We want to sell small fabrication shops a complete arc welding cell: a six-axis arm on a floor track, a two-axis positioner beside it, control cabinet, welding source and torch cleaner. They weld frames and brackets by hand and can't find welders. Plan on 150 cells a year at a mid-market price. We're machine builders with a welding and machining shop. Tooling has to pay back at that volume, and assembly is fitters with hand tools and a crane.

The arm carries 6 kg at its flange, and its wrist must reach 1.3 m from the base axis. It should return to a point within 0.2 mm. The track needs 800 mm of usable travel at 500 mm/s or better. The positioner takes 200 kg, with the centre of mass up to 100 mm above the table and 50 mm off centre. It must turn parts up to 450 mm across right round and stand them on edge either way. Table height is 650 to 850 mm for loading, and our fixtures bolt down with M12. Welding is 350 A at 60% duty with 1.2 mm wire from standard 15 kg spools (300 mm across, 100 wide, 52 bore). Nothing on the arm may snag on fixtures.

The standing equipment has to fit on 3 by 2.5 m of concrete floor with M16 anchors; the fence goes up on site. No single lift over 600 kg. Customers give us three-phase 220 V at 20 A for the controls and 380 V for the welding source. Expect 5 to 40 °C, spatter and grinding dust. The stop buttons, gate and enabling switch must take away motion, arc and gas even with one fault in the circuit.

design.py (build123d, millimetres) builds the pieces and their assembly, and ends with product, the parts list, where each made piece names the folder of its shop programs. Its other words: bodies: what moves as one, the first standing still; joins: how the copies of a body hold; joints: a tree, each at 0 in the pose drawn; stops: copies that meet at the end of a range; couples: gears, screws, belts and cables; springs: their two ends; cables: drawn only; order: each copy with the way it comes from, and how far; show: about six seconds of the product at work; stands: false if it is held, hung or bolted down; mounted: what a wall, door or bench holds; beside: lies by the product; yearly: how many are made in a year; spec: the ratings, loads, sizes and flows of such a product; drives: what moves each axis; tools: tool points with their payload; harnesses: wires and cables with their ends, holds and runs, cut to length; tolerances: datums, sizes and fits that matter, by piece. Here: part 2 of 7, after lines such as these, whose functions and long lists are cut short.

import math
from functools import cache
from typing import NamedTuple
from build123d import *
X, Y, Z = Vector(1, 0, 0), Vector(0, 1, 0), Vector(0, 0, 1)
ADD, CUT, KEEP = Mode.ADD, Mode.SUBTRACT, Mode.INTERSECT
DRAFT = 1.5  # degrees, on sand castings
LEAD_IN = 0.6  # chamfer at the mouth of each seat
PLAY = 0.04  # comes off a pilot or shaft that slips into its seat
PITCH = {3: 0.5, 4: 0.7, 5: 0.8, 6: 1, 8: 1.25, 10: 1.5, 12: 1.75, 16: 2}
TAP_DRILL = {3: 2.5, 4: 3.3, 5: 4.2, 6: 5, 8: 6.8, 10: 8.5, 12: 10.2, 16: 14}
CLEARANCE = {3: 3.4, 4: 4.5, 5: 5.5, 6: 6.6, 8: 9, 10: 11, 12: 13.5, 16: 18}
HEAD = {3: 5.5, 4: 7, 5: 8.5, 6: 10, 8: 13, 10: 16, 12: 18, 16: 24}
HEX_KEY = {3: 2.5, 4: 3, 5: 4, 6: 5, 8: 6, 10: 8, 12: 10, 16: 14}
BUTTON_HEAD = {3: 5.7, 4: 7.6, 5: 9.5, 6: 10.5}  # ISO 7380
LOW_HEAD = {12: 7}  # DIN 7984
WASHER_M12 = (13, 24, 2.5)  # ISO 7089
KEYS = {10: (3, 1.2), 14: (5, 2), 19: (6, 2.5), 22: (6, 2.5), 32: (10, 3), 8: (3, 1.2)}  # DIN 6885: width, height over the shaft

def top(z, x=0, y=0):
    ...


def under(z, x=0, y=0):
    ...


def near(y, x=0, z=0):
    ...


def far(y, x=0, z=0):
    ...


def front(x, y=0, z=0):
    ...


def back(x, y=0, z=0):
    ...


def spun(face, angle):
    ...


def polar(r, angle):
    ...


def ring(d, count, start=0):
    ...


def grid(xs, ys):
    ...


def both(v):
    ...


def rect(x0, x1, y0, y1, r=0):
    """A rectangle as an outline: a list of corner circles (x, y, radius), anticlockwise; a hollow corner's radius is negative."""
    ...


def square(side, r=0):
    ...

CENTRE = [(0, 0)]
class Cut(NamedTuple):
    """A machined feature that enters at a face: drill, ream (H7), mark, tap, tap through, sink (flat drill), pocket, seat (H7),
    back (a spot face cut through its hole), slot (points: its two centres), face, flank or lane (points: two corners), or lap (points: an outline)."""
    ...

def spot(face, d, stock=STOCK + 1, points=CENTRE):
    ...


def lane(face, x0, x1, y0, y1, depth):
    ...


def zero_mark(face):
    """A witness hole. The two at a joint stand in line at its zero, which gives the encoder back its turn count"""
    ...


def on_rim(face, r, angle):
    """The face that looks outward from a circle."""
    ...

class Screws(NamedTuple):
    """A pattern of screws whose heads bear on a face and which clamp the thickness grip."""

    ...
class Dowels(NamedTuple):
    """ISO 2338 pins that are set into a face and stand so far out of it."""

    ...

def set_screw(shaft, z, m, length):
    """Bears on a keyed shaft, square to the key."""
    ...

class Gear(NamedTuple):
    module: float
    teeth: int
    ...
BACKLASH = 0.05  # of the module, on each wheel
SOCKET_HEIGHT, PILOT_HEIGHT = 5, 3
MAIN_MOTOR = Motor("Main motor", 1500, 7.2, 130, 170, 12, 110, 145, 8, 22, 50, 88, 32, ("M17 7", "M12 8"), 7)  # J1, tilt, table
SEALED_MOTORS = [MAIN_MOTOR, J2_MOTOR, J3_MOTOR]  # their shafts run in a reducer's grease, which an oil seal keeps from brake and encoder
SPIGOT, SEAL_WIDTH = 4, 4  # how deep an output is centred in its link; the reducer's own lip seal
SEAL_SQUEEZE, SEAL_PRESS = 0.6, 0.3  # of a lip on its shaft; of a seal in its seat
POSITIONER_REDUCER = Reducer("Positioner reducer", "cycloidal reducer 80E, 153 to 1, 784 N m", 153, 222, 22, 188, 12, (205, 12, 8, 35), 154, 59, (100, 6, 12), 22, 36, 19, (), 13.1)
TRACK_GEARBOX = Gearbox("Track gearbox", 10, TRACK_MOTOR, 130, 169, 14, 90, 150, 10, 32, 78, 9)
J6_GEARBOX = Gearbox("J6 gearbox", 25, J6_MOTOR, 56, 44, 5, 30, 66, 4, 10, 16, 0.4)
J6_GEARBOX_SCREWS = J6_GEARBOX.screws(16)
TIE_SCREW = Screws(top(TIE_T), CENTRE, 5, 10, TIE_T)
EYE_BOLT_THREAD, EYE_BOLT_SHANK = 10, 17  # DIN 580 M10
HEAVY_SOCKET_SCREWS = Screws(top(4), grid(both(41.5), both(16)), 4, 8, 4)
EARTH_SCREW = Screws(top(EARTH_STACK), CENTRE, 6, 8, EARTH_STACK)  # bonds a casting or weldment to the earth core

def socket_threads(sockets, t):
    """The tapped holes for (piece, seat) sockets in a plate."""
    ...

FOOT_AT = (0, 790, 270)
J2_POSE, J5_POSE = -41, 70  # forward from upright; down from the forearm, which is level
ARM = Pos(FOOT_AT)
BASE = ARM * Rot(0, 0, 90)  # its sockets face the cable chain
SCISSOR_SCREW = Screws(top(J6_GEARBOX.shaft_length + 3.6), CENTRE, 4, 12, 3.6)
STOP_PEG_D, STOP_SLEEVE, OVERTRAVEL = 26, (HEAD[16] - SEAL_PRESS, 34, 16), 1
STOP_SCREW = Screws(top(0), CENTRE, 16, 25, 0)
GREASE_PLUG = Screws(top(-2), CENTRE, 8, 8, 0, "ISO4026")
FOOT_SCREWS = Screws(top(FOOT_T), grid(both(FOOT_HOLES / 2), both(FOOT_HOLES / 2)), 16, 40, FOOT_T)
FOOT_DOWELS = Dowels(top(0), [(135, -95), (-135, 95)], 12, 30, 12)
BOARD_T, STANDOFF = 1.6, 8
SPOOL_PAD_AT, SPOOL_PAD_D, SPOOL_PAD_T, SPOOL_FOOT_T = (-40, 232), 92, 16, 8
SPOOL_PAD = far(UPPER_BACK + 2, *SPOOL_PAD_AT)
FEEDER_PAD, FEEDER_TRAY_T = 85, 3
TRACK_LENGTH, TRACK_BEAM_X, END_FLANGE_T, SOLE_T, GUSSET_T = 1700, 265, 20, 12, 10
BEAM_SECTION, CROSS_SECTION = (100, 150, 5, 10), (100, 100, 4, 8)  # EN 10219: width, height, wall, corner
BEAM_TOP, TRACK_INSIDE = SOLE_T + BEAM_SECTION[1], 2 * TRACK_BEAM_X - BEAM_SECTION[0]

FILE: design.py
TRACK_CROSS_AT = (70, TRACK_LENGTH / 2, TRACK_LENGTH - 70)
TRACK_FOOT, TRACK_ANCHOR, TRACK_GUSSET = rect(195, 370, -65, 65, 3), (345, 0), [(0, 0), (52, 0), (52, 4), (4, 76), (0, 76)]
END_BOLTS_X, END_PLATE_T = 281, 18
END_FLANGE = rect(-70, 70, 20, BEAM_TOP, 3)
END_PLATE = [(208, 28, 3), (347, 28, 3), (347, 150, 3), (335, 165, 3), (308, 174, -6), (299, 257, 3), (208, 257, 3)]
END_SCREWS = Screws(near(-END_PLATE_T), grid(both(38), (56, 137)), 16, 35, END_PLATE_T)
BUFFER, BUFFER_LENGTH, BUFFER_AT = rect(-32, 32, -11, 11, 3), 40, (252, 240)
BUFFER_SCREWS = Screws(near(-END_PLATE_T), grid(both(18), [0]), 5, 30, END_PLATE_T)
RAIL_PLATE, RAIL_PLATE_T = rect(190, 335, 0, TRACK_LENGTH, 2), 15
RAIL_PLATE_TOP, RAIL_SHOULDER = BEAM_TOP + RAIL_PLATE_T, 3
RAIL_SEAT = RAIL_PLATE_TOP - RAIL_SHOULDER  # milled once the bed is welded; rails and rack lie against the rib between their seats
RAIL_X, RAIL_LENGTH, RAIL_PITCH = 250, 1660, 80  # size 35 profile rail
RAIL_HALF = [(17, 0), (17, 9), (12.5, 13), (12.5, 19), (17, 23), (17, 27), (15, 29)]
GUIDE_WIDTH, GUIDE_LENGTH, GUIDE_GAP, GUIDE_HEIGHT = 70, 112, 7.5, 55
RAIL_SCREWS = Screws(top(17), grid([0], [RAIL_PITCH * k for k in range(-10, 11)]), 8, 25, 17)
RAIL_SEATS = [top(RAIL_SEAT, x, TRACK_LENGTH / 2) for x in both(RAIL_X)]
HALF_TURN = Pos(0, TRACK_LENGTH) * Rot(0, 0, 180)  # takes the track's right side to its left
RAIL_COVER, RAIL_COVER_T = [(328, RAIL_PLATE_TOP + 1), (299, RAIL_PLATE_TOP + 1), (299, 259), (218, 259)], 2
RAIL_COVER_SCREWS = Screws(top(RAIL_PLATE_TOP + RAIL_COVER_T, 317, TRACK_LENGTH / 2), grid([0], [277 * k for k in range(-3, 4)]), 5, 10, RAIL_COVER_T)
TRACK_PINION, TRACK_PINION_HUB = Gear(3, 24, 28), (56, 46)
TRACK_SET_SCREW = set_screw(TRACK_GEARBOX.shaft, 37, 8, 12)
PINION_AT = (-150, 490)
RACK_SIDE, RACK_TEETH, RACK_TEETH_AHEAD = 29, 120, 44
RACK_SEAT = top(RAIL_SEAT, PINION_AT[0] - TRACK_PINION.r, PINION_AT[1])  # on the pitch line, at the gap in mesh
RACK_SCREWS = Screws(top(20), grid([-15.5], [150 + 250 * k for k in range(-2, 3)]), 8, 30, 20)
RACK_DOWELS = Dowels(top(0), grid([-15.5], (-290, 590)), 8, 30, 18)
CARRIAGE_FRONT, CARRIAGE_SIDE, CARRIAGE_T = 420, 580, 25
CARRIAGE = rect(*both(CARRIAGE_SIDE / 2), CARRIAGE_FRONT, CARRIAGE_FRONT + CARRIAGE_SIDE, 4)
GUIDE_SHOULDER = 2  # the guide blocks lie in milled lands; the left pair touches the shoulder
CARRIAGE_UNDER = RAIL_SEAT + GUIDE_HEIGHT - GUIDE_SHOULDER
CARRIAGE_TOP = CARRIAGE_UNDER + CARRIAGE_T
TRAVEL = [BUFFER_LENGTH - CARRIAGE_FRONT, TRACK_LENGTH - BUFFER_LENGTH - CARRIAGE_FRONT - CARRIAGE_SIDE]
GUIDE_SEATS = [spun(top(RAIL_SEAT, x, y), turn) for x in both(RAIL_X) for y, turn in ((CARRIAGE_FRONT + 62, 0), (CARRIAGE_FRONT + CARRIAGE_SIDE - 62, 180))]
FITTING_D, FITTING_LENGTH, GREASE_BORE = 8, 8, 2.5  # push-in fittings of the grease lines
GUIDE_FITTING = far(GUIDE_LENGTH / 2 + FITTING_LENGTH, 0, 44)
GUIDE_SCREWS = Screws(top(GUIDE_HEIGHT + 14), grid(both(25), both(25)), 8, 25, 14)
ARM_PAD = [(-96, -166, -6), (-84, -204, 6), (84, -204, 6), (96, -166, -6), (148, -148, 12), (148, 148, 12), (-148, 148, 12), (-148, -148, 12)]  # shuts the base and its socket box from below
ARM_PAD_T, CARRIAGE_HOLE = FOOT_AT[2] - CARRIAGE_TOP, 200
GEARBOX_SEAT = under(CARRIAGE_TOP, *PINION_AT)
GEARBOX_SCREWS = Screws(top(14), TRACK_GEARBOX.screws(0).points, TRACK_GEARBOX.m, 25, 14)
GEARBOX_FIXING = {TRACK_GEARBOX.name: GEARBOX_SCREWS.tapped(TRACK_GEARBOX.flange), J6_GEARBOX.name: J6_GEARBOX_SCREWS.clear()}
PINION_WASHER = (10.5, 44, 3)  # holds the pinion up on its shaft
PINION_SCREW = Screws(top(TRACK_GEARBOX.shaft_length + PINION_WASHER[2]), CENTRE, 10, 20, PINION_WASHER[2])
SHAFT_END_THREADS = {TRACK_GEARBOX.name: [PINION_SCREW.tapped()], J6_GEARBOX.name: [SCISSOR_SCREW.tapped()]}
CHAIN_X, CHAIN_WIDTH, CHAIN_HEIGHT, CHAIN_RADIUS, CHAIN_CHEEK, CHAIN_BAR = 41, 166, 60, 110, 10, (44, 7)
CHAIN_LINKS = (6, 5, 3)  # lower run, bend, upper run
CHAIN_PITCH = 2 * CHAIN_RADIUS * math.sin(math.pi / 2 / CHAIN_LINKS[1])
CHAIN_FLOOR_T, CHAIN_SHOE_T = 3, 2
CHAIN_FLOOR_TOP = SOLE_T + CROSS_SECTION[1] + CHAIN_FLOOR_T
CHAIN_LOW = CHAIN_FLOOR_TOP + CHAIN_SHOE_T + CHAIN_HEIGHT / 2
CHAIN_HIGH = CHAIN_LOW + 2 * CHAIN_RADIUS
CHAIN_END = 38  # from the last pin to the face of the end link
CHAIN_BEND_Y = CARRIAGE_FRONT - CHAIN_END - CHAIN_LINKS[2] * CHAIN_PITCH
CHAIN_FIXED_Y = CHAIN_BEND_Y + CHAIN_LINKS[0] * CHAIN_PITCH + CHAIN_END
CHAIN_GRIP_Y, WELD_LANE = 1400, CHAIN_X + 48  # where the cables are tied; the weld cable lies apart from the rest
CHAIN_FLOOR = rect(CHAIN_X - 106, CHAIN_X + 106, 26, TRACK_LENGTH - 60, 3)
CHAIN_FIXED_SCREWS = Screws(top(CHAIN_FLOOR_TOP + CHAIN_SHOE_T, CHAIN_X, CHAIN_FIXED_Y - 20), grid(both(96), both(25)), 5, 10, CHAIN_SHOE_T + CHAIN_FLOOR_T)
WELD_NUT = (10, 5, 4)  # DIN 929: across flats, thread, height
BRACKET_T = 6
CHAIN_BRACKET = [(-46, 250), (130, 250), (127, 394, 3), (102, 401, -4), (95, 477, 3), (7, 477, 3), (0, 401, -4), (-43, 394, 3)]
CHAIN_WINDOW = rect(CHAIN_X - 62, CHAIN_X + 62, CHAIN_HIGH - 23, CHAIN_HIGH + 23, 6)
CHAIN_MOVING_SCREWS = Screws(far(CARRIAGE_FRONT + BRACKET_T, CHAIN_X, CHAIN_HIGH), grid(both((CHAIN_WIDTH - CHAIN_CHEEK) / 2), both(20)), 5, 16, BRACKET_T)
CHAIN_BRACKET_SCREWS = Screws(top(CARRIAGE_TOP + BRACKET_T, CHAIN_X, CARRIAGE_FRONT + 42), grid(both(60), [0]), 8, 20, BRACKET_T)
PUMP_AT, PUMP_D, PUMP_Z, PUMP_BACK = (184, 420), 106, (352, 538), 480
PUMP_SCREWS = Screws(far(PUMP_BACK + BRACKET_T, PUMP_AT[0], 420), grid([0], both(40)), 6, 16, BRACKET_T)
PUMP_BRACKET_SCREWS = Screws(top(CARRIAGE_TOP + BRACKET_T, PUMP_AT[0], PUMP_BACK + 42), grid(both(12), [0]), 8, 20, BRACKET_T)
GREASE_PORT = Cut("tap through", top(CARRIAGE_TOP, RACK_SEAT.origin.X, 585), 8, CARRIAGE_T)  # for the nozzle over the rack's teeth
# A manifold under the carriage shares the pump's grease among the rack and the four guide blocks
MANIFOLD_SEAT, MANIFOLD_SIDE, MANIFOLD_T = top(CARRIAGE_UNDER, 0, 655), 50, 20
MANIFOLD_SCREWS = Screws(under(-MANIFOLD_T), grid(both(14), [-8]), 5, 30, MANIFOLD_T)
MANIFOLD_REACH = MANIFOLD_SIDE / 2 + FITTING_LENGTH
MANIFOLD_INLET, RACK_OUTLET = near(-MANIFOLD_REACH, 0, -MANIFOLD_T / 2), back(-MANIFOLD_REACH, -16, -MANIFOLD_T / 2)
GUIDE_OUTLETS = [face(x, y, -MANIFOLD_T / 2) for face, x in zip((back, front), both(MANIFOLD_REACH)) for y in (0, 16)]
HOSE_CLIPS = [under(CARRIAGE_UNDER, x, CARRIAGE_FRONT + CARRIAGE_SIDE / 2 + y) for x in both(165) for y in both(55)]
HOSE_CLIP_SCREW, GUIDE_HOSE = Screws(top(3), [(0, 11)], 4, 12, 3), 4
HOSE_HOLE, HOSE_HOLES = 36, [(125, 530), (-105, 590)]
SENSOR_SEAT = top(CARRIAGE_TOP, 200, 946)
SENSOR_SCREWS = Screws(top(42), grid([-16], both(9)), 5, 50, 42)
SENSOR_DOGS = [top(RAIL_SEAT, 201, SENSOR_SEAT.origin.Y + way) for way in (TRAVEL[0] + 10, TRAVEL[1] - 10)]  # the sensor meets them 32 before the buffers
SENSOR_DOG, SENSOR_DOG_T, SENSOR_GAP = rect(-9, 9, -22, 22, 2), 10, 2
DOG_SCREWS = Screws(top(4.5), grid([0], both(13)), 5, 12, 4.5)
DOG_CUTS = [DOG_SCREWS.sunk(SENSOR_DOG_T - DOG_SCREWS.grip), DOG_SCREWS.clear()]
TRACK_PANEL, TRACK_PANEL_Y, TRACK_PANEL_T = rect(-134, 180, 70, 220, 4), TRACK_LENGTH - 20, 4
TRACK_SOCKETS = {name: far(TRACK_PANEL_Y + TRACK_PANEL_T, CHAIN_X + x, 150) for name, x in (("motor", -112), ("encoder", -74), ("power", 0), ("signal", 74), ("limit", 112), ("gas", -150))}
TRACK_SOCKETS |= {name: far(TRACK_PANEL_Y + TRACK_PANEL_T, x, 195) for name, x in (("feeder", CHAIN_X - 20), ("weld", WELD_LANE))}
INLET_PIECES = {"motor": "Motor socket", "encoder": "Encoder socket", "power": "Heavy socket", "signal": "Round socket", "limit": "Sensor socket",
                "gas": "Gas coupling", "feeder": "Feeder socket", "weld": "Weld terminal"}
TRACK_PANEL_SOCKETS = [(INLET_PIECES[name], seat) for name, seat in TRACK_SOCKETS.items()]
# The junction box shuts in the backs of the panel's sockets; the carriage passes over its lid
BOX_X, BOX_FRONT, BOX_TOP, BOX_WALL_T, BOX_LID_T, BOX_RIM = (-133, 179), 1500, 216, 3, 2, 17
BOX = rect(*BOX_X, BOX_FRONT, TRACK_PANEL_Y)
BOX_FLOOR_TOP, BOX_OPENING = CHAIN_FLOOR_TOP + TRACK_PANEL_T, rect(BOX_X[0] + BOX_RIM, BOX_X[1] - BOX_RIM, BOX_FRONT + BOX_RIM, TRACK_PANEL_Y - BOX_RIM, 4)
BOX_LID, BOX_GASKET_T, BOX_GASKET_GAP = rect(*BOX_X, BOX_FRONT, TRACK_PANEL_Y - 1, 3), 2, 1.4
BOX_LID_SCREWS = Screws(top(BOX_TOP + BOX_GASKET_GAP + BOX_LID_T, sum(BOX_X) / 2, (BOX_FRONT + TRACK_PANEL_Y) / 2),
                        grid((-146, -49, 49, 146), both(80)) + grid(both(146), [0]), 4, 8, BOX_GASKET_GAP + BOX_LID_T, "ISO7380")
ENTRY_SEAT, ENTRY_T = near(BOX_FRONT, CHAIN_X, CHAIN_LOW), 17
ENTRY_FRAME, ENTRY_WINDOW = rect(-38, 78, -28, 28, 4), rect(-22, 62, -21, 21, 4)
TRACK_BUNDLE, WELD_CABLE = 34, 15
ENTRY_SCREWS = Screws(top(ENTRY_T), grid((-31, 71), both(19)), 4, 20, ENTRY_T)
BOX_WALL_CUTS, BOX_RIM_CUTS = [ENTRY_SCREWS.on(ENTRY_SEAT).tapped(BOX_WALL_T)], [BOX_LID_SCREWS.tapped(TRACK_PANEL_T)]
TRACK_EARTH = top(BOX_FLOOR_TOP, -95, 1545)
BOX_FLOOR_CUTS = [EARTH_SCREW.on(TRACK_EARTH).tapped(TRACK_PANEL_T)]
CARRIAGE_TIES = {name: spun(far(CARRIAGE_FRONT + BRACKET_T, x, CHAIN_HIGH - 32), -90) for name, x in (("carriage", CHAIN_X), ("weld lane", WELD_LANE))}
PLATE_TIES = {"plate": top(CARRIAGE_TOP, 182, 660)}
RAIL_SEAT_T, RACK_BACK = RAIL_SEAT - BEAM_TOP, RACK_SIDE - TRACK_PINION.module - RACK_SEAT.origin.X
RAIL_COVER_THREADS = RAIL_COVER_SCREWS.tapped(RAIL_PLATE_T)
RAIL_PLATE_CUTS = [
    lane(top(RAIL_PLATE_TOP), RAIL_X - RAIL_HALF[0][0], RAIL_X + RAIL_HALF[0][0] + 2, 0, TRACK_LENGTH, RAIL_SHOULDER),
    lane(top(RAIL_PLATE_TOP), RACK_BACK - 23, RACK_BACK, 0, TRACK_LENGTH, RAIL_SHOULDER),
    RAIL_SCREWS.on(RAIL_SEATS[1]).tapped(RAIL_SEAT_T),
    RAIL_COVER_THREADS,
]
LEFT_RAIL_PLATE_CUTS = [*RAIL_PLATE_CUTS, RACK_SCREWS.on(RACK_SEAT).on(HALF_TURN).tapped(RAIL_SEAT_T), RACK_DOWELS.on(RACK_SEAT).on(HALF_TURN).seats(RAIL_SEAT_T)]
RIGHT_RAIL_PLATE_CUTS = [*RAIL_PLATE_CUTS, *[DOG_SCREWS.on(seat).tapped(RAIL_SEAT_T) for seat in SENSOR_DOGS]]
GUIDE_INSIDE = RAIL_X - GUIDE_WIDTH / 2
FOOT_SCREW_HOLES = Cut("drill", top(CARRIAGE_TOP, *FOOT_AT[:2]), CLEARANCE[16], CARRIAGE_T, FOOT_SCREWS.points)
CARRIAGE_CUTS = [
    *[lane(under(CARRIAGE_UNDER, 0, CARRIAGE_FRONT), x0, x1, -CARRIAGE_SIDE, 0, GUIDE_SHOULDER)
      for x0, x1 in ((-CARRIAGE_SIDE / 2 - 1, -GUIDE_INSIDE), (GUIDE_INSIDE - 1, CARRIAGE_SIDE / 2 + 1))],
    *[cut for seat in GUIDE_SEATS for cut in (GUIDE_SCREWS.on(seat).sunk(9), GUIDE_SCREWS.on(seat).clear())],
    Cut("seat", top(CARRIAGE_TOP, *PINION_AT), TRACK_GEARBOX.pilot, CARRIAGE_T),
    GEARBOX_SCREWS.on(GEARBOX_SEAT).sunk(11),
    GEARBOX_SCREWS.on(GEARBOX_SEAT).clear(),
    CHAIN_BRACKET_SCREWS.tapped(),
    PUMP_BRACKET_SCREWS.tapped(),
    SENSOR_SCREWS.on(SENSOR_SEAT).tapped(),
    Cut("drill", SENSOR_SEAT, 13, CARRIAGE_T),
    GREASE_PORT,
    MANIFOLD_SCREWS.on(MANIFOLD_SEAT).tapped(),
    *[HOSE_CLIP_SCREW.on(seat).tapped() for seat in HOSE_CLIPS],
    FOOT_SCREW_HOLES,
    TIE_SCREW.on(PLATE_TIES["plate"]).tapped(),
]
ARM_PAD_CUTS = [FOOT_SCREWS.tapped(ARM_PAD_T), FOOT_DOWELS.on(ARM.inverse() * BASE).seats(ARM_PAD_T)]
CHAIN_BRACKET_CUTS = [CHAIN_MOVING_SCREWS.clear(), *[TIE_SCREW.on(seat).tapped(BRACKET_T) for seat in CARRIAGE_TIES.values()]]
TRACK_PANEL_CUTS = socket_threads(TRACK_PANEL_SOCKETS, TRACK_PANEL_T)

END_PLATE_CUTS = [END_SCREWS.on(Pos(END_BOLTS_X, 0)).clear(), BUFFER_SCREWS.on(Pos(BUFFER_AT[0], 0, BUFFER_AT[1])).clear()]

# ---------------------------------------------------------------- feeder, spool and torch

FEEDER, FEEDER_HALF = rect(-156, -8, 99, 244, 6), 60
FEEDER_TRAY = (-172, 44, 122)  # from, to, height of its sides
FEEDER_TRAY_NOTCH = rect(-14, 56, 40, 76, 6)  # in its far corner, where the wrist's bundle rises and works with J4
FEEDER_INLET, FEEDER_OUTLET = -196, 16
FEEDER_SOCKET = far(FEEDER_HALF + SOCKET_HEIGHT, -110, 140)
FEEDER_TERMINALS, FEEDER_TERMINALS_OUT = rect(-46, -10, 176, 206, 3), 22  # block that takes weld current and gas from below
FEEDER_WELD, FEEDER_GAS = [under(176, x, FEEDER_HALF + 12) for x in (-20, -38)]
FEEDER_SCREWS = [Screws(face(side * (FEEDER_HALF + FEEDER_TRAY_T), -82, 111), grid(both(52), [0]), 5, 16, FEEDER_TRAY_T, "ISO7380") for face, side in ((near, -1), (far, 1))]
SPOOL_D, SPOOL_WIDTH, SPOOL_BORE, SPOOL_COVER_D = 300, 100, 52, 330  # EN ISO 544 S 300
SPOOL_AT, SPOOL_POST_Y, SPOOL_POST_T = (-72, 228), 146, 10
SPOOL_SEAT = spun(far(SPOOL_POST_Y + SPOOL_POST_T, *SPOOL_AT), -J2_POSE)
SPOOL_TUBE, SPOOL_TUBE_LENGTH = (42.4, 3.2), SPOOL_POST_Y - SPOOL_PAD.origin.Y - SPOOL_FOOT_T  # EN 10219: diameter, wall
WIRE_GUIDE_AT = (-262, 436)
SPOOL_POST = [(*SPOOL_AT, 44), (*SPOOL_PAD_AT, 30), (*WIRE_GUIDE_AT, 20)]
SPOOL_HUB_SCREWS = Screws(under(-SPOOL_POST_T), [polar(31, a) for a in (130, 230, 330)], 6, 20, SPOOL_POST_T)  # clear of the tube
SPOOL_HUB_SHOULDER, SPOOL_COVER_T = 18, 2
BRAKE_FELT, SPOOL_BRAKE_GAP = (SPOOL_BORE, 64, 2), 1.5  # a washer squeezed at each end of the spool keeps it from running on
SPOOL_HUB_LENGTH = SPOOL_HUB_SHOULDER + SPOOL_WIDTH + 2 * SPOOL_BRAKE_GAP
SPOOL_KNOB_THREAD = Cut("tap", top(SPOOL_HUB_LENGTH), 12, 20)
WIRE_GUIDE_SEAT = spun(far(SPOOL_POST_Y + SPOOL_POST_T, *WIRE_GUIDE_AT), -104)
WIRE_GUIDE_SCREWS = Screws(under(-SPOOL_POST_T), grid(both(9), [0]), 5, 20, SPOOL_POST_T)
WIRE_GUIDE_OUT, WIRE_GUIDE_IN, WIRE_LEAVES_SPOOL = (32, 0, 44), (-26, 0, 44), (-255, 0, 44)
WIRE_SLOT_ANGLE, WIRE_SLOT = 157, rect(-18, 18, -90, -20, 6)  # in the cover's skirt
# The torch in the wrist's frame: where its neck bends, the bend's radius and angle, and the straights that follow
NECK_BEND_AT, NECK_RADIUS, NECK_ANGLE, NECK_D, NECK_TAIL, NOZZLE, STICK_OUT = 440, 90, 31, 17, 14, 96, 12
NECK_END = Pos(NECK_BEND_AT, 0, -NECK_RADIUS) * Rot(0, NECK_ANGLE, 0) * Pos(0, 0, NECK_RADIUS)
NOZZLE_SEAT = Plane(NECK_END * front(NECK_TAIL).location)
TORCH_INLET = 140

SPOOL_POST_CUTS = [SPOOL_HUB_SCREWS.on(SPOOL_SEAT).clear(), WIRE_GUIDE_SCREWS.on(WIRE_GUIDE_SEAT).clear()]

# ---------------------------------------------------------------- positioner, from the floor under its table

POSITIONER = Pos(810, 785, 0)
TILT_AXIS, PEDESTAL_R, PEDESTAL_IN, PEDESTAL_OUT, PEDESTAL_WAIST, PEDESTAL_FLARE = 565, 170, -253, -385, 390, 35
HEAD_T, SHELL_T, LID_T, PAD_T = 25, 6, 2, 15
FRAME_BEAM_X, FRAME_LENGTH, FRAME_CROSS_Z = 157, 772, 90
FRAME_FOOT, FRAME_FOOT_Y, FRAME_ANCHOR = rect(107, 315, -70, 70, 3), 322, (275, 0)
FRAME_GUSSET = [(0, 11), (11, 0), (98, 0), (98, 4), (4, 82), (0, 82)]
PEDESTAL_FOOT_Y, PEDESTAL_FOOT_HALF = -289, 101
PEDESTAL_BASE = BEAM_TOP + 2 * PAD_T
PEDESTAL_SCREWS = Screws(top(PEDESTAL_BASE + WASHER_M12[2]), grid(both(190), both(82)), 12, 30, PAD_T + WASHER_M12[2])
PEDESTAL_HEAD = [(-PEDESTAL_R, PEDESTAL_WAIST), (PEDESTAL_R, PEDESTAL_WAIST), (0, TILT_AXIS, PEDESTAL_R)]
PEDESTAL_FRONT = [(-PEDESTAL_R, PEDESTAL_BASE), (PEDESTAL_R, PEDESTAL_BASE), (0, TILT_AXIS, PEDESTAL_R)]
PEDESTAL_WINDOWS = [[(-120, 440, 20), (120, 440, 20), (0, TILT_AXIS, 140)], rect(-124, 124, 226, 366, 16)]
LOWER_LID = rect(-156, 156, 206, PEDESTAL_WAIST - 2, 4)
UPPER_LID_SCREWS = Screws(near(PEDESTAL_OUT - LID_T), [(0, TILT_AXIS + 156), *grid(both(156), (402, 525))], 6, 8, LID_T)
LOWER_LID_SCREWS = Screws(near(PEDESTAL_OUT - LID_T), grid(both(142), (223, 358)), 6, 8, LID_T, "ISO7380")
CAP_D, CAP_LENGTH = 228, 95
APRON_SLANT = math.degrees(math.atan(PEDESTAL_FLARE / (PEDESTAL_WAIST - PEDESTAL_BASE)))
APRON_SEAT = Pos(0, PEDESTAL_IN, PEDESTAL_WAIST) * Rot(APRON_SLANT, 0, 0)
APRON = rect(*both(PEDESTAL_R - SHELL_T), -199.5, -0.2)
PEDESTAL_EYE = top(TILT_AXIS + PEDESTAL_R, 0, PEDESTAL_IN - HEAD_T / 2)
PEDESTAL_SOCKETS = {name: back(-PEDESTAL_R, -318, z) for name, z in (("power", 250), ("signal", 300))}
RETURN_SOCKET = back(-PEDESTAL_R, -318, 352)
SHELL_PIECES = ("Motor socket", "Encoder socket", "Weld terminal")
TILT_SEAT = far(PEDESTAL_IN, 0, TILT_AXIS)
TILT_MOTOR_SEAT = spun(TILT_SEAT.offset(-HEAD_T), 90)
CRADLE_X, CRADLE_Y, CRADLE_BOTTOM, CRADLE_DECK, CRADLE_TOP, CHEEK_T, CRADLE_END_T = 162, 158, 316, 657, 712, 15, 8
CRADLE_END = [(-CRADLE_Y, CRADLE_BOTTOM), (CRADLE_Y, CRADLE_BOTTOM), (CRADLE_Y, CRADLE_TOP), (125, CRADLE_TOP), (92, CRADLE_DECK),
              (-92, CRADLE_DECK), (-125, CRADLE_TOP), (-CRADLE_Y, CRADLE_TOP)]
CRADLE_WINDOW, CRADLE_LID = rect(-110, 110, 366, 612, 16), rect(-140, 140, 340, 640, 4)
CRADLE_LID_SCREWS = Screws(front(CRADLE_X + CRADLE_END_T + LID_T), grid(both(125), (360, 620)), 5, 8, LID_T, "ISO7380")
CHEEK_SKIM = 1  # both cheeks are faced and bored in line once the cradle is welded
TRUNNION_SEAT, CHEEK_WEB = near(CHEEK_SKIM - CRADLE_Y, 0, TILT_AXIS), CHEEK_T - CHEEK_SKIM
TRUNNION_D, TRUNNION_PILOT, TRUNNION_BORE = 170, 60, 44
# End stops of the tilt: a block on the cradle meets a sleeved screw in the drive head, just past each of the controller's limits
TILT_LIMIT, TILT_STOP_R, TILT_BLOCK_WIDTH, TILT_BLOCK_T, TILT_BLOCK_GAP = 90, 135, 60, 20, 3
TILT_BLOCK, TILT_BLOCK_SEAT = rect(*both(TILT_BLOCK_WIDTH / 2), PEDESTAL_IN + TILT_BLOCK_GAP, -CRADLE_Y), top(TILT_AXIS - TILT_STOP_R - TILT_BLOCK_T / 2)
TILT_STOP_ANGLE = TILT_LIMIT + OVERTRAVEL + math.degrees(math.asin((TILT_BLOCK_WIDTH + STOP_SLEEVE[1]) / 2 / TILT_STOP_R))
TILT_STOPS = [Plane(TILT_SEAT.location * Pos(polar(TILT_STOP_R, 90 + turn))) for turn in both(TILT_STOP_ANGLE)]
TILT_HUB_LENGTH = TRUNNION_SEAT.origin.Y - PEDESTAL_IN - POSITIONER_REDUCER.out_z
TILT_SCREWS = POSITIONER_REDUCER.out_screws(TILT_HUB_LENGTH + CHEEK_WEB, 70)  # driven through the other cheek's holes, before the trunnion covers these
IDLER_BEARING = (60, 110, 22)  # 1212, self-aligning; it floats between its two caps, and the reducer alone locates the cradle
IDLER_RACE = 96  # the outer ring's spherical race
JOURNAL = IDLER_BEARING[0] + 0.02  # m5
TRUNNION_SHOULDER, TRUNNION_FLANGE = TRUNNION_SEAT.origin.Y - PEDESTAL_IN + (HEAD_T - IDLER_BEARING[2]) / 2, 22
TRUNNION_SCREWS = Screws(top(TRUNNION_FLANGE), ring(*POSITIONER_REDUCER.out_bolts[:2]), 12, 35, TRUNNION_FLANGE)
PILOT_END = [(TRUNNION_BORE / 2, -6), ((TRUNNION_PILOT - PLAY) / 2 - 1, -6), ((TRUNNION_PILOT - PLAY) / 2, -5), ((TRUNNION_PILOT - PLAY) / 2, 0)]
TILT_HUB = [*PILOT_END, (TRUNNION_D / 2, 0), (TRUNNION_D / 2, TILT_HUB_LENGTH + SPIGOT), (POSITIONER_REDUCER.out_d / 2 + LEAD_IN, TILT_HUB_LENGTH + SPIGOT),
            (POSITIONER_REDUCER.out_d / 2, TILT_HUB_LENGTH + SPIGOT - LEAD_IN), (POSITIONER_REDUCER.out_d / 2, TILT_HUB_LENGTH), (TRUNNION_BORE / 2, TILT_HUB_LENGTH)]
TRUNNION = [*PILOT_END, (64, 0), (64, TRUNNION_FLANGE), (38, TRUNNION_FLANGE), (35, TRUNNION_FLANGE + 3), (35, TRUNNION_SHOULDER), (JOURNAL / 2, TRUNNION_SHOULDER),
            (JOURNAL / 2, TRUNNION_SHOULDER + 25), (IDLER_BEARING[0] / 2 - 1, TRUNNION_SHOULDER + 26), (TRUNNION_BORE / 2, TRUNNION_SHOULDER + 26)]
BEARING_CAP, BEARING_CAP_T = (72, 150), 6  # one on each side of the head keeps the grease in
BEARING_CAP_SEATS = [far(PEDESTAL_IN, 0, TILT_AXIS), near(PEDESTAL_IN - HEAD_T, 0, TILT_AXIS)]
BEARING_CAP_SCREWS = Screws(top(BEARING_CAP_T), ring(130, 4, 45), 6, 16, BEARING_CAP_T)
TABLE_SEAT = top(CRADLE_DECK)
TABLE_MOTOR_SEAT = spun(TABLE_SEAT.offset(-HEAD_T), 0)
TABLE_D, TABLE_UNDER, TABLE_TOP, TABLE_BORE, TABLE_RECESS = 420, 727, 757, 50, 2
INSULATOR_D = 280
CONTACT_RING, CONTACT_RING_SEAT = (282, 404, 3), under(TABLE_UNDER + 1)  # lies on a milled, unpainted face of the table
CONTACT_RING_SCREWS = Screws(top(CONTACT_RING[2]), ring(390, 8), 5, 12, CONTACT_RING[2], "ISO7380")
INSULATOR_TOP, OUTPUT_TOP = CONTACT_RING_SEAT.origin.Z + TABLE_RECESS, CRADLE_DECK + POSITIONER_REDUCER.out_z
# Two rings of pins carry the torque into the insulator and out of it; each ends 5 or more short of its other side.
# The inner ring slips into the reducer's output by hand (h8 in H7), so that no press loads its bearings, and is potted with epoxy in wider
# holes of the insulator, so that all six bear without play. The screws only hold the table down, with 10 kN each
OUTPUT_DOWELS, POTTED_HOLE = Dowels(top(POSITIONER_REDUCER.out_z), ring(124, 6), 12, 20, 9), 12.4
TABLE_DOWELS = Dowels(top(INSULATOR_TOP), ring(250, 4, 22.5), 12, 20, 9)
TABLE_DOWEL_POSITION = 0.03  # insulator and table are reamed through one jig, to within this zone
OUTPUT_PIN_HOLES = {POSITIONER_REDUCER.name: [OUTPUT_DOWELS.seats()]}
BUSH_D, BUSH_COLLAR, BUSH_SEAT = 17, (28, 4), 738
TABLE_SCREWS = POSITIONER_REDUCER.out_screws(BUSH_SEAT + BUSH_COLLAR[1] + WASHER_M12[2] - OUTPUT_TOP, 45).on(TABLE_SEAT)._replace(standard="DIN7984")
INSULATING_BUSH = [(6.25, -7.5), (BUSH_D / 2 - 0.1, -7.5), (BUSH_D / 2 - 0.1, 0), (BUSH_COLLAR[0] / 2, 0), (BUSH_COLLAR[0] / 2, BUSH_COLLAR[1]), (6.25, BUSH_COLLAR[1])]
SCREW_WELL, SCREW_CAP_HEIGHT, SCREW_CAP_SQUEEZE = BUSH_COLLAR[0] + 1, 12, 0.6  # a cap over each head keeps work and spatter off it
# Sprung brush that takes the weld current off the ring: 23 A and 3.5 N on each cm2
CONTACT_SEAT, CONTACT_HOLE, CONTACT_BRUSH = top(CRADLE_DECK, -124, 108), 28, (44, 10)
CONTACT_HEAD = CONTACT_RING_SEAT.origin.Z - CONTACT_RING[2] - CONTACT_BRUSH[1] - CRADLE_DECK
CONTACT_SPRING = {"wire": 2.2, "outer": 24, "active_coils": 6, "free_length": 42, "fitted_length": 28}
SPRING_FLOOR = 12
SPRING_TOP = SPRING_FLOOR + CONTACT_SPRING["fitted_length"]

CONTACT_HOLDER = [(9, -HEAD_T), (CONTACT_HOLE / 2 - 0.5, -HEAD_T), (CONTACT_HOLE / 2 + 0.04, 1 - HEAD_T), (CONTACT_HOLE / 2 + 0.04, 0), (18, 0), (18, 48), (13, 48),
                  (13, SPRING_FLOOR), (9, SPRING_FLOOR)]
CONTACT_PIN = [(0, -34), (8.9, -34), (8.9, SPRING_TOP), (12.9, SPRING_TOP), (12.9, CONTACT_HEAD - 5), (CONTACT_BRUSH[0] / 2, CONTACT_HEAD - 5),
               (CONTACT_BRUSH[0] / 2, CONTACT_HEAD), (0, CONTACT_HEAD)]
CONTACT_SCREW = Screws(under(-37), CENTRE, 10, 20, 3)  # clamps the return cable's lug
DRIVER_HOLE = 16  # in the cradle's floor, under each screw of the table's motor and each grease plug
DRIVE_PORTS, DRIVE_CHANNELS = ring(160, 2, 22), ring(136, 2, 22)  # grease fill and drain beside each motor, and their ways to the gear room


def case_threads(seat):
    return POSITIONER_REDUCER.case_screws.on(seat).tapped(HEAD_T)


def drive_cuts(seat, motor_seat):
    """The seats, threads and grease ports of a plate that has a reducer on one side and its motor on the other."""
    depth = POSITIONER_REDUCER.depth + 1
    floor = motor_seat.offset(HEAD_T - depth)
    return [Cut("seat", seat, POSITIONER_REDUCER.body, depth), case_threads(seat), Cut("seat", seat.offset(-depth), MAIN_MOTOR.pilot, HEAD_T - depth),
            Cut("tap through", seat.offset(-depth), MAIN_MOTOR.m, HEAD_T - depth, MAIN_MOTOR.screws(20).points),
            *[Cut("pocket", floor, 36, 2, [place]) for place in DRIVE_CHANNELS], Cut("tap through", floor.offset(-2), GREASE_PLUG.m, HEAD_T - depth - 2, DRIVE_PORTS)]


def drive_ports(motor_seat):
    return [motor_seat.location * under(0, x, y).location for x, y in DRIVE_PORTS]


IDLER_TIE, CRADLE_TIE = near(PEDESTAL_IN - HEAD_T, -26, 440), far(CHEEK_T - CRADLE_Y, -26, 470)
EYE_THREAD = Cut("tap", PEDESTAL_EYE, EYE_BOLT_THREAD, EYE_BOLT_SHANK + 3)
PEDESTAL_EARTH = near(PEDESTAL_IN - HEAD_T, 50, 440)
HEAD_CUTS = [EYE_THREAD, EARTH_SCREW.on(PEDESTAL_EARTH).tapped()]
BEARING_CAP_THREADS = BEARING_CAP_SCREWS.on(BEARING_CAP_SEATS[1]).tapped(HEAD_T)
DRIVE_HEAD_CUTS = [*drive_cuts(TILT_SEAT, TILT_MOTOR_SEAT), *HEAD_CUTS, *[STOP_SCREW.on(seat).tapped(HEAD_T) for seat in TILT_STOPS],
                   zero_mark(far(PEDESTAL_IN, 0, TILT_AXIS + 125))]
IDLER_HEAD_CUTS = [Cut("seat", BEARING_CAP_SEATS[1], IDLER_BEARING[1], HEAD_T), BEARING_CAP_THREADS, *HEAD_CUTS, TIE_SCREW.on(IDLER_TIE).tapped()]
CRADLE_DECK_CUTS = [*drive_cuts(TABLE_SEAT, TABLE_MOTOR_SEAT), Cut("seat", CONTACT_SEAT, CONTACT_HOLE, HEAD_T)]
CHEEK_TOOLING_HOLES = Cut("drill", near(-CRADLE_Y), 6.6, CHEEK_T, grid(both(70), (490, 640)))  # hold the cradle on the mill
CRADLE_CHEEK_CUTS = [
    CHEEK_TOOLING_HOLES,
    spot(TRUNNION_SEAT, TRUNNION_D + 4, CHEEK_SKIM),
    Cut("seat", TRUNNION_SEAT, TRUNNION_PILOT, CHEEK_WEB),
    Cut("drill", TRUNNION_SEAT, CLEARANCE[12], CHEEK_WEB, TILT_SCREWS.points),
    TRUNNION_SCREWS.on(TRUNNION_SEAT).tapped(CHEEK_WEB),
    TIE_SCREW.on(CRADLE_TIE).tapped(),
    zero_mark(near(-CRADLE_Y, 0, CRADLE_TOP - 8)),
]
TILT_HUB_CUTS = [Cut("drill", under(0), CLEARANCE[12], TILT_HUB_LENGTH, TILT_SCREWS.points), zero_mark(far(TRUNNION_D / 2, 0, TILT_HUB_LENGTH - 6))]
INSULATOR_T = INSULATOR_TOP - CRADLE_TOP
INSULATOR_CUTS = [Cut("seat", under(CRADLE_TOP), POSITIONER_REDUCER.out_d, SPIGOT), Cut("drill", under(CRADLE_TOP), CLEARANCE[12], INSULATOR_T, TABLE_SCREWS.points),
                  Cut("drill", top(INSULATOR_TOP), POTTED_HOLE, INSULATOR_T - SPIGOT, OUTPUT_DOWELS.points), TABLE_DOWELS.seats(INSULATOR_T)]
FIXTURE_HOLES = Cut("tap", top(TABLE_TOP), 12, 18, ring(220, 8) + ring(360, 16), countersunk=True)  # blind, as the outer ones lie over the contact ring
TABLE_CUTS = [
    Cut("pocket", under(TABLE_UNDER), CONTACT_RING[1] + 2, CONTACT_RING_SEAT.origin.Z - TABLE_UNDER),
    Cut("seat", CONTACT_RING_SEAT, INSULATOR_D, TABLE_RECESS),
    Cut("seat", top(TABLE_TOP), TABLE_BORE, TABLE_TOP - INSULATOR_TOP),
    Cut("sink", top(TABLE_TOP), SCREW_WELL, TABLE_TOP - BUSH_SEAT, TABLE_SCREWS.points, countersunk=True),
    Cut("drill", top(BUSH_SEAT), BUSH_D, BUSH_SEAT - INSULATOR_TOP, TABLE_SCREWS.points),
    FIXTURE_HOLES,
    CONTACT_RING_SCREWS.on(CONTACT_RING_SEAT).tapped(),
    TABLE_DOWELS.mates(),
    zero_mark(far(TABLE_D / 2, 0, TABLE_UNDER + 8)),
]
TABLE_RIM_HOLES = [Cut("sink", on_rim(top((TABLE_TOP + TABLE_UNDER) / 2), TABLE_D / 2, angle), 16, 14, countersunk=True) for angle in range(6, 360, 60)]


def shell_cuts(side):
    """The threads for the sockets in a pedestal's leg; side turns them to the other leg."""
    return socket_threads(zip(SHELL_PIECES, shell_sockets(side)), SHELL_T)


def shell_sockets(side):
    seats = [*PEDESTAL_SOCKETS.values(), *[RETURN_SOCKET] * (side > 0)]
    return seats if side < 0 else [front(PEDESTAL_R, seat.origin.Y, seat.origin.Z) for seat in seats]


FRAME_PAD_CUTS = [PEDESTAL_SCREWS._replace(points=PEDESTAL_SCREWS.points[2:]).tapped(PAD_T)]

# ---------------------------------------------------------------- control cabinet, from the rear corner of its near wall; the door looks along +x

CABINET = Pos(-1315, -455, 0)
CABINET_DEPTH, CABINET_WIDTH, CABINET_HEIGHT, PLINTH, PANEL_T, PLINTH_T, WALL_FLANGE = 550, 510, 960, 98, 2, 3, 24
DOOR_DEPTH, DOOR_BOTTOM, DOOR_TOP, STRIP_WIDTH, DOOR_GAP = 25, 230, 900, 126, 2
PLINTH_SIDE_HOLES, PLINTH_END_HOLES = [(56, 130), (424, 498)], [(97, 227), (283, 413)]
PLINTH_HOLE_Z = (27, 69)
FAN, FAN_T, FAN_HOLES, FAN_GUARD_T, FAN_GUARD_SLOT = 120, 38, 105, 3, 5
# The upper fan draws out. The lower two blow in through filters, so that air leaves by the doors' gaps and dust stays out.
FAN_SEATS = [far(PANEL_T, x, z) for x, z in ((68, 693), (68, 323), (301, 213))]
FAN_SCREWS = Screws(under(-PANEL_T - FAN_GUARD_T), grid(both(FAN_HOLES / 2), both(FAN_HOLES / 2)), 4, 12, PANEL_T + FAN_GUARD_T, "ISO7380")
FILTER_T = 12
FILTER_SCREWS = Screws(top(FAN_T + FILTER_T), FAN_SCREWS.points, 4, 20, FILTER_T)
STRIP_STRAP, STRIP_STRAP_T, STRIP_STRAP_AT = rect(-21, 21, -24, 24, 2), 4, (355, 780)
HOOK_SEAT, HOOK_T = near(0, 364, 840), 4
CABINET_EYES = grid((20, CABINET_DEPTH - 22), (20, CABINET_WIDTH - 20))
CONTROLS = {name: front(CABINET_DEPTH + DOOR_DEPTH, 56, z) for name, z in (("Stop button", 800), ("Key switch", 700), ("Pilot lamp", 608), ("Main switch", 500))}
CONTROL_HOLE, CONTACT_BLOCK = 22.3, 46  # IEC 60947-5-1
LOCK_SEAT, LOCK_SPINDLE = front(CABINET_DEPTH + DOOR_DEPTH, 160, 622), 10
REAR_LOCK_SEAT = spun(back(-DOOR_DEPTH, CABINET_WIDTH - 60, 622), 180)
LOCK_THREAD, PANEL_NUT_T = 22, 6
HINGE_LENGTH, HINGE_RISE, HINGE_PIN = 48, 6, 5
REAR_HINGES = [near(0, HINGE_RISE, z) for z in (213, 842)]
DOOR_HINGES = [spun(far(CABINET_WIDTH, CABINET_DEPTH - HINGE_RISE, z), 180) for z in (320, 810)]
PLUG_PANEL_T = 4
CABINET_SOCKETS = [spun(front(CABINET_DEPTH + PLUG_PANEL_T, y, 172), -90) for y in (52, 232)]
MOUNT_X, MOUNT_T, DOORWAY_X = 140, 4, 384  # the plate that carries the electrics; the amplifiers' fins reach through it into the cooling duct


class Device(NamedTuple):
    """A bought unit on the cabinet's mounting plate, with its screws in line with the doorway"""

    what: str
    width: float
    height: float
    depth: float
    kg: float
    finish: str
    at: list
    fins: float = 0

    @property
    def screws(self):
        return Screws(top(3), grid([0], both(self.height / 2 + 6)), 4, 8, 3)

    @property
    def seats(self):
        return [front(MOUNT_X, y, z) for y, z in self.at]


DEVICES = {
    "Servo amplifier": Device("three-axis servo amplifier, 3 x 220 V, each axis 12 A steady and 32 A peak, mains filter, braking resistor, EtherCAT, "
                              "two-channel safe torque off, brake outputs with their own supply, encoder back-up, 24 V sensor output limited to 0.5 A",
                              110, 220, 190, 6.5, "#d8d8d4 plastic", [(140, 400), (390, 400), (265, 400)], 60),
    "Motion computer": Device("robot motion controller, 24 V 30 W, EtherCAT, 32 inputs and outputs, the outputs on a supply terminal of their own, "
                              "24 V for pendant and sensors limited to 1 A", 150, 110, 110, 1.6, "#30343a plastic", [(400, 670)]),
    "Power supply": Device("power supply 230 V to 24 V, 20 A, one double output limited to 11 A and three to 3 A", 86, 125, 128, 1.5, "aluminium", [(410, 815)]),
    "Breaker": Device("circuit breaker, 3 poles, C 20 A", 54, 84, 74, 0.35, "white plastic", [(150, 830)]),
    "Contactor": Device("contactor, 3 poles, 32 A, 24 V coil with suppressor, mirror contact", 45, 84, 92, 0.45, "#50545a plastic", [(220, 830), (290, 830)]),
}
FIN_WINDOW, FIN_PITCH, FIN_COUNT, FIN_HEIGHT = rect(-44, 44, -93, 93, 3), 10, 9, 180
SAFETY_BOARD, SAFETY_BOARD_HOLES, SAFETY_BOARD_SEAT = rect(-90, 90, -55, 55, 2), grid((-85, 0, 85), both(50)), front(MOUNT_X + STANDOFF, 225, 670)
GLAND_SEAT, GLAND_THREAD, SUPPLY_CABLE_D = top(PLINTH + PANEL_T, 480, 130), 25, 11.5
EARTH_STUD, EARTH_COLLAR = (6, 12), (12, 2)  # weld stud with a bare collar
EARTH_SEATS = [front(MOUNT_X, 70, z) for z in (570, 610)]
EARTH_WASHER = (6.4, 11, 0.7)  # DIN 6798 A
MOUNTING_PLATE_CUTS = [*[d.screws.on(seat).tapped(MOUNT_T) for d in DEVICES.values() for seat in d.seats],
                       Cut("tap through", SAFETY_BOARD_SEAT.offset(-STANDOFF), 3, MOUNT_T, SAFETY_BOARD_HOLES)]
PLUG_PANEL_CUTS = [HEAVY_SOCKET_SCREWS.on(seat).tapped(PLUG_PANEL_T) for seat in CABINET_SOCKETS]

# ---------------------------------------------------------------- welder, pendant and torch cleaner

WELDER, WELDER_LENGTH, WELDER_WIDTH, WELDER_HEIGHT = Pos(-489, 100, 0), 630, 300, 500  # from the near corner of its front
WELDER_SEAM = [(-44, 0), (-204, 300, 160), (-119, 460), (-119, WELDER_HEIGHT)]
WELDER_FRONT = [(-44, 0), (-6, 6, 6), (-210, 320, 210), (-82, WELDER_HEIGHT - 14, 14), (-119, WELDER_HEIGHT), (-119, 460), (-204, 300, -160)]
WELDER_PANEL_SEAT = Plane(Pos(-30, WELDER_WIDTH / 2, 404) * Rot(0, -20, 0) * front(0).location)
WELDER_PANEL = rect(-108, 108, -80, 80, 10)
WELDER_SOCKETS = grid((50, 214), [276])
WELDER_SOCKET_BAY, WELDER_BAY_DEPTH = rect(18, WELDER_WIDTH - 18, 247, 305, 14), 8
WELDER_SCREWS = [(-106, 422), (-56, 245), (-56, 62)]
WELDER_CONTROL_SOCKETS = grid((100, 200), [400])  # for the feeder and the cabinet
PENDANT = Pos(-680, 248, 908)
CLEANER, POST_SECTION, POST_TOP, POST_PLATE_T = Pos(-530, 500, 0), (60, 60, 4, 8), 505, 10
CLEANER_BASE = POST_TOP + POST_PLATE_T
CLEANER_SCREWS = Screws(under(POST_TOP), grid(both(42), both(28)), 6, 20, POST_PLATE_T)
TRAY_AT, TRAY_MOUTH, TRAY_FLOOR, TRAY_DEPTH, TRAY_T = (124, 20, 402), 140, 76, 83, 3
TRAY_SCREWS = Screws(front(54 + TRAY_T, TRAY_AT[1], 552), grid(both(14), [0]), 5, 12, TRAY_T, "ISO7380")

STRIP_SEAT = back(CABINET_DEPTH + DOOR_DEPTH, STRIP_WIDTH / 2, (DOOR_BOTTOM + DOOR_TOP) / 2)
DOOR_SEAT = back(CABINET_DEPTH + DOOR_DEPTH, (CABINET_WIDTH + STRIP_WIDTH + DOOR_GAP) / 2, (DOOR_BOTTOM + DOOR_TOP) / 2)
REAR_DOOR_SEAT = front(-DOOR_DEPTH, CABINET_WIDTH / 2, (PLINTH + DOOR_TOP) / 2)
DOORS = {"door": ("Cabinet door", DOOR_SEAT, LOCK_SEAT, DOOR_DEPTH, DOOR_HINGES),  # piece, seat, lock, the cam's grip, hinges
         "rear door": ("Rear door", REAR_DOOR_SEAT, REAR_LOCK_SEAT, DOOR_DEPTH + PANEL_T, REAR_HINGES)}
# The studs of each door's earth strap, on the wall and on the door
STRAP_SEATS = {"door": (near(CABINET_WIDTH - PANEL_T, CABINET_DEPTH - 45, 660), back(CABINET_DEPTH + DOOR_DEPTH - PANEL_T, CABINET_WIDTH - 50, 480)),
               "rear door": (far(PANEL_T, 45, 600), front(PANEL_T - DOOR_DEPTH, 50, 420))}

# ---------------------------------------------------------------- nets on the pins of plugs and boards

ARM_AXES = ["J1", "J2", "J3", "J4", "J5", "J6"]
ARM_SIGNAL_PINS = ["+24V_E", "GND", *[f"{axis}_{line}" for axis in ARM_AXES for line in "AB"], "SCREEN"]
ENCODER_PLUGS = {"J2": ARM_AXES[:3], "J3": ARM_AXES[3:]}
ENCODER_PINS = {ref: [net for axis in axes for net in ("+5V", "GND", f"{axis}_A", f"{axis}_B", "VBAT", "SCREEN")] for ref, axes in ENCODER_PLUGS.items()}
SAFETY_PINS = {
    "J1": ["+24V", "+24V", "0V", "0V"],  # power supply
    "J2": ["LOOP", "LOOP1", "0V", "LOOP2",  # stop button
           "STOP1", "GATE1", "TEACH1", "+24V_F", "STOP2", "GATE2", "TEACH2", "AUTO",  # key switch
           "GATE1", "RESET", "READY", "0V"],  # lit reset button, which works in automatic only
    "J3": ["KM1", "0V", "LOOP", "MIRROR1", "KM2", "0V", "MIRROR1", "MIRROR2"],  # coil and mirror contact of each contactor
    "J4": ["+24V_F", "0V", "READY", "AUTO", "+24V_S"],  # motion computer, and the supply of its outputs, which a stop takes away
    "J5": ["+24V_F", "0V"] * 3,  # fans
    "J6": [net for group in "ABC" for net in ("STO1", "STO2", f"BRAKES_{group}", "0V")],  # amplifiers, each with its own brake fuse
    "J7": ["LOOP1", "STOP1", "LOOP2", "STOP2",  # the pendant's stop button
           "TEACH1", "SAFE1", "TEACH2", "SAFE2", "RESET",  # its enabling switch, and its servo-on key, which TEACH1 feeds
           "GATE1", "SAFE1", "GATE2", "SAFE2"],  # fence gate
    "J8": ["ARC1", "ARC1_OK", "ARC2", "ARC2_OK"],  # two dry contacts for the welder's safety input
}


# ---------------------------------------------------------------- features


def tangents(circles, inset=0):
    """The straight runs of an outline, from each circle to the next."""
    rounds = [(Vector(c[0], c[1]), (c[2] if len(c) > 2 else 0) - inset) for c in circles]
    runs = []
    for (a, ra), (b, rb) in zip(rounds, rounds[1:] + rounds[:1]):
        angle = math.atan2(b.Y - a.Y, b.X - a.X) - math.acos((ra - rb) / (b - a).length)
        out = Vector(math.cos(angle), math.sin(angle))
        runs.append((a + out * ra, b + out * rb))
    return runs


def outline(circles, inset=0):
    """A sketch of arcs and their tangents."""
    runs, edges = tangents(circles, inset), []
    for (a, b), (c, _) in zip(runs, runs[1:] + runs[:1]):
        edges.append(Edge.make_line(a, b))
        if (c - b).length > 1e-6:
            edges.append(Edge.make_tangent_arc(b, b - a, c))
    return Face(Wire(edges))


def slab(face, circles, height, mode=ADD, inset=0, edge=0, taper=0):
    """Extrudes an outline from a face; edge rounds its far rim."""
    sketch, way = face * outline(circles, inset), face.z_dir * height
    if taper:
        end = face.offset(height) * outline(circles, inset + abs(height) * math.tan(math.radians(taper)))
        solid = Solid.make_loft([sketch.outer_wire(), end.outer_wire()], ruled=True)
    else:
        solid = Solid.extrude(sketch, way)
    if edge:
        solid = solid.fillet(edge, solid.faces().sort_by(Axis(face.origin, way))[-1].edges())
    return add(solid, mode=mode)


def drafted(parting, circles, above, below, edge=0, mode=ADD, inset=0):
    """A cast body that tapers both ways from the parting."""
    for height in (above, -below):
        if height:
            slab(parting, circles, height, mode, inset, min(edge, abs(height) - 1), DRAFT)


def blend(sections, mode=ADD):
    """Lofts through (face, outline) pairs."""
    loft([face * outline(circles) for face, circles in sections], mode=mode)


def block(x0, x1, y0, y1, z0, z1, mode=ADD, r=0):
    slab(top(z0), rect(x0, x1, y0, y1, r), z1 - z0, mode)


def rod(face, d, z0, z1, x=0, y=0):
    return Solid.make_cylinder(d / 2, z1 - z0, Plane(face.location * Pos(x, y, z0)))


def disc(d, z0, z1, mode=ADD, face=Plane.XY, points=CENTRE):
    add([rod(face, d, z0, z1, x, y) for x, y in points], mode=mode)


def turned(profile, mode=ADD, face=Plane.XY):
    """Revolves (radius, height) points about a face's normal."""
    section = Face(Wire.make_polygon([face.from_local_coords((r, 0, z)) for r, z in profile]))
    revolve(section, Axis(face.origin, face.z_dir), mode=mode)


def sleeve(bore, d, z0, z1, edge=0.5, face=Plane.XY):
    """A ring or pin with chamfered outer edges."""
    r = d / 2
    turned([(bore / 2, z0), (r - edge, z0), (r, z0 + edge), (r, z1 - edge), (r - edge, z1), (bore / 2, z1)], face=face)


def cutters(cut):
    """The solids that a machined feature takes away."""
    if not cut.d:
        circles = cut.points if cut.kind == "lap" else rect(*[corner[k] for k in (0, 1) for corner in cut.points])
        return [Solid.extrude(cut.face * outline(circles), cut.face.z_dir * -cut.depth)]
    r, bottom = cut.d / 2, -cut.depth
    if cut.kind == "slot":
        return [Solid.extrude(cut.face * outline([(x, y, r) for x, y in cut.points]), cut.face.z_dir * bottom)]
    profile = [(0, 0), (r + LEAD_IN, 0), (r, -LEAD_IN), (r, bottom)] if cut.chamfered else [(0, 0), (r, 0), (r, bottom)]
    if cut.kind in ("tap", "ream"):
        core, spare = (TAP_DRILL[cut.d] / 2, 2 * PITCH[cut.d]) if cut.kind == "tap" else (r - 0.1, 0.5)
        profile += [(core, bottom), (core, bottom - spare)]
        bottom -= spare + core * math.tan(math.radians(20))
    elif cut.kind == "mark":
        bottom -= r * math.tan(math.radians(31))
    one = Solid.revolve(Face(Wire.make_polygon([(x, 0, z) for x, z in profile + [(0, bottom)]])), 360, Axis.Z)
    return [one.moved(cut.face.location * Pos(x, y)) for x, y in cut.points]


def machined(*cuts):
    for cut in cuts:
        add(cutters(cut), mode=CUT)


def folded(face, path, t, length, radius=0):
    """Sheet of thickness t, bent along a path that is its middle line, and extruded from a face."""
    middle, points = (radius or t) + t / 2, [Vector(p) for p in path]
    ways = [(b - a).normalized() for a, b in zip(points, points[1:])]
    right, left = [], []
    for corner, a, b in zip(points[1:], ways, ways[1:]):
        turn = math.copysign(1, a.cross(b).Z)
        centre = corner + (b - a).normalized() * (middle / math.cos(math.radians(a.get_angle(b) / 2)))
        right.append((centre.X, centre.Y, turn * middle + t / 2))
        left.append((centre.X, centre.Y, t / 2 - turn * middle))
    ends = [p + w.cross(Z) * s for p, w in ((points[0], ways[0]), (points[-1], ways[-1])) for s in both(t / 2)]
    a, b, c, d = [(p.X, p.Y) for p in ends]
    slab(face, [a, b, *right, d, c, *left[::-1]], length)


def pan(width, height, depth, t):
    """A tray on z = 0 with four flanges folded up."""
    for face, span, run in ((near(height / 2 - 2 * t - 1), width, height), (front(2 * t + 1 - width / 2), height, width)):
        half = (span - t) / 2
        folded(face, [(-half, depth), (-half, t / 2), (half, t / 2), (half, depth)], t, run - 4 * t - 2)


def toothed(gear):
    """Involute teeth of 20 degrees from z = 0, the first on +x."""
    m, pressure = gear.module, math.radians(20)
    base, root, tip = gear.r * math.cos(pressure), gear.r - 1.25 * m, gear.r + m

    def half(r):
        roll = math.acos(min(base / r, 1))
        return math.degrees((math.pi / 2 - BACKLASH) * m / (2 * gear.r) + math.tan(pressure) - pressure - math.tan(roll) + roll)

    start, edges = max(base, root), []
    for k in range(gear.teeth):
        at, following = 360 * k / gear.teeth, 360 * (k + 1) / gear.teeth
        for side in both(1):
            edges.append(Edge.make_three_point_arc(*[polar(r, at + side * half(r)) for r in (start, (start + tip) / 2, tip)]))
            if start > root:
                edges.append(Edge.make_line(*[polar(r, at + side * half(r)) for r in (root, start)]))
        edges.append(Edge.make_three_point_arc(*[polar(tip, at + side * half(tip)) for side in (-1, 0, 1)]))
        edges.append(Edge.make_line(polar(root, at + half(root)), polar(root, following - half(root))))
    extrude(Face(Wire(edges)), gear.width, dir=Z)


def key(shaft, z0, z1):
    width, height = KEYS[shaft]
    block(0, shaft / 2 + height, *both(width / 2 - 0.01), z0, z1)


def keyway(shaft, z0, z1):
    width, height = KEYS[shaft]
    block(0, shaft / 2 + height + 0.3, *both(width / 2), z0, z1, CUT)


# ---------------------------------------------------------------- standard parts and bought drives


def make_screw(standard, m, length):
    with BuildPart() as screw:
        r, tip = m / 2, min(0.12 * m, 0.6)
        if standard == "ISO4762":
            height, rim, socket = m, HEAD[m] / 2, HEX_KEY[m]
            head = [(rim, 0), (rim, 0.9 * m), (rim - 0.09 * m, m)]
        elif standard == "DIN7984":
            height, rim, socket = LOW_HEAD[m], HEAD[m] / 2, HEX_KEY[m - 2]
            head = [(rim, 0), (rim, height - 1), (rim - 1, height)]
        elif standard == "ISO4026":
            height, socket, head = 0, m / 2, []
        else:
            height, rim, socket = 0.55 * m, BUTTON_HEAD[m] / 2, 0.62 * m
            head = [(rim, 0), (rim, 0.15 * height), (0.85 * rim, 0.55 * height), (0.45 * rim, height)]
        turned([(0, -length), (r - tip, -length), (r, tip - length), (r, 0), *head, (0, height)])
        slab(top(height), ring(socket / math.cos(math.pi / 6), 6), -0.55 * (height or m), CUT)
    return screw.part


def make_nut(across, m, height):
    with BuildPart() as nut:
        slab(Plane.XY, ring(across / math.cos(math.pi / 6), 6), height)
        disc(m, 0, height, CUT)
    return nut.part


def make_ring(bore, d, width):
    with BuildPart() as part:
        sleeve(bore, d, 0, width, 0.3)
    return part.part


def make_dowel(d, length):
    with BuildPart() as pin:
        sleeve(0, d, 0, length, d / 10)
    return pin.part


def make_lip_seal(bore, d, width):
    with BuildPart() as seal:
        r, rim, wall = bore / 2, (d + SEAL_PRESS) / 2, (d - bore) / 8
        turned([(r + wall, 0), (rim, 0), (rim, width), (rim - wall, width), (rim - wall, wall), (r + 2 * wall, wall), (r + wall, width), (r - SEAL_SQUEEZE, width), (r - SEAL_SQUEEZE, 0.7 * width)])
    return seal.part


def make_eye_bolt():
    with BuildPart() as eye:
        turned([(0, -EYE_BOLT_SHANK), (5, -EYE_BOLT_SHANK), (5, 0), (12, 0), (12, 3), (6, 9), (0, 9)])
        with Locations(near(0, 0, 25)):
            Torus(17.5, 4.5)
    return eye.part


def make_motor_stator(motor):
    """Flange, wound stator and rear bearing shield."""
    bearing, width, rear, end = motor.inside
    half, notch = motor.side / 2, polar(motor.circle / 2, 45)[0] - HEAD[motor.m] / 2 - 1
    with BuildPart() as stator:
        slab(Plane.XY, square(motor.side, motor.side / 16), -motor.flange)
        with BuildSketch(top(-motor.flange)):
            RectangleRounded(motor.side, 2 * notch, half / 16)
            RectangleRounded(2 * notch, motor.side, half / 16)
            with PolarLocations(half, 4):  # cooling flutes
                with GridLocations(0, 1.2 * notch, 1, 2):
                    Circle(half / 20, mode=CUT)
        extrude(amount=end + motor.flange)
        sleeve(0, motor.pilot - PLAY, -1, PILOT_HEIGHT)
        disc(max(0.2 * motor.side, 14), -SOCKET_HEIGHT - 1, 0, face=motor.sockets[0])
        disc(motor.shaft + 2, end, PILOT_HEIGHT, CUT)
        if motor in SEALED_MOTORS:
            disc(motor.seal[1], PILOT_HEIGHT - SEAL_WIDTH, PILOT_HEIGHT, CUT)
        disc(bearing, rear, -2, CUT)
        disc(0.56 * motor.side, rear + width, -2 - width, CUT)
        disc(0.66 * motor.side, end, rear - 2, CUT)
        machined(motor.screws(0).clear())
    return stator.part
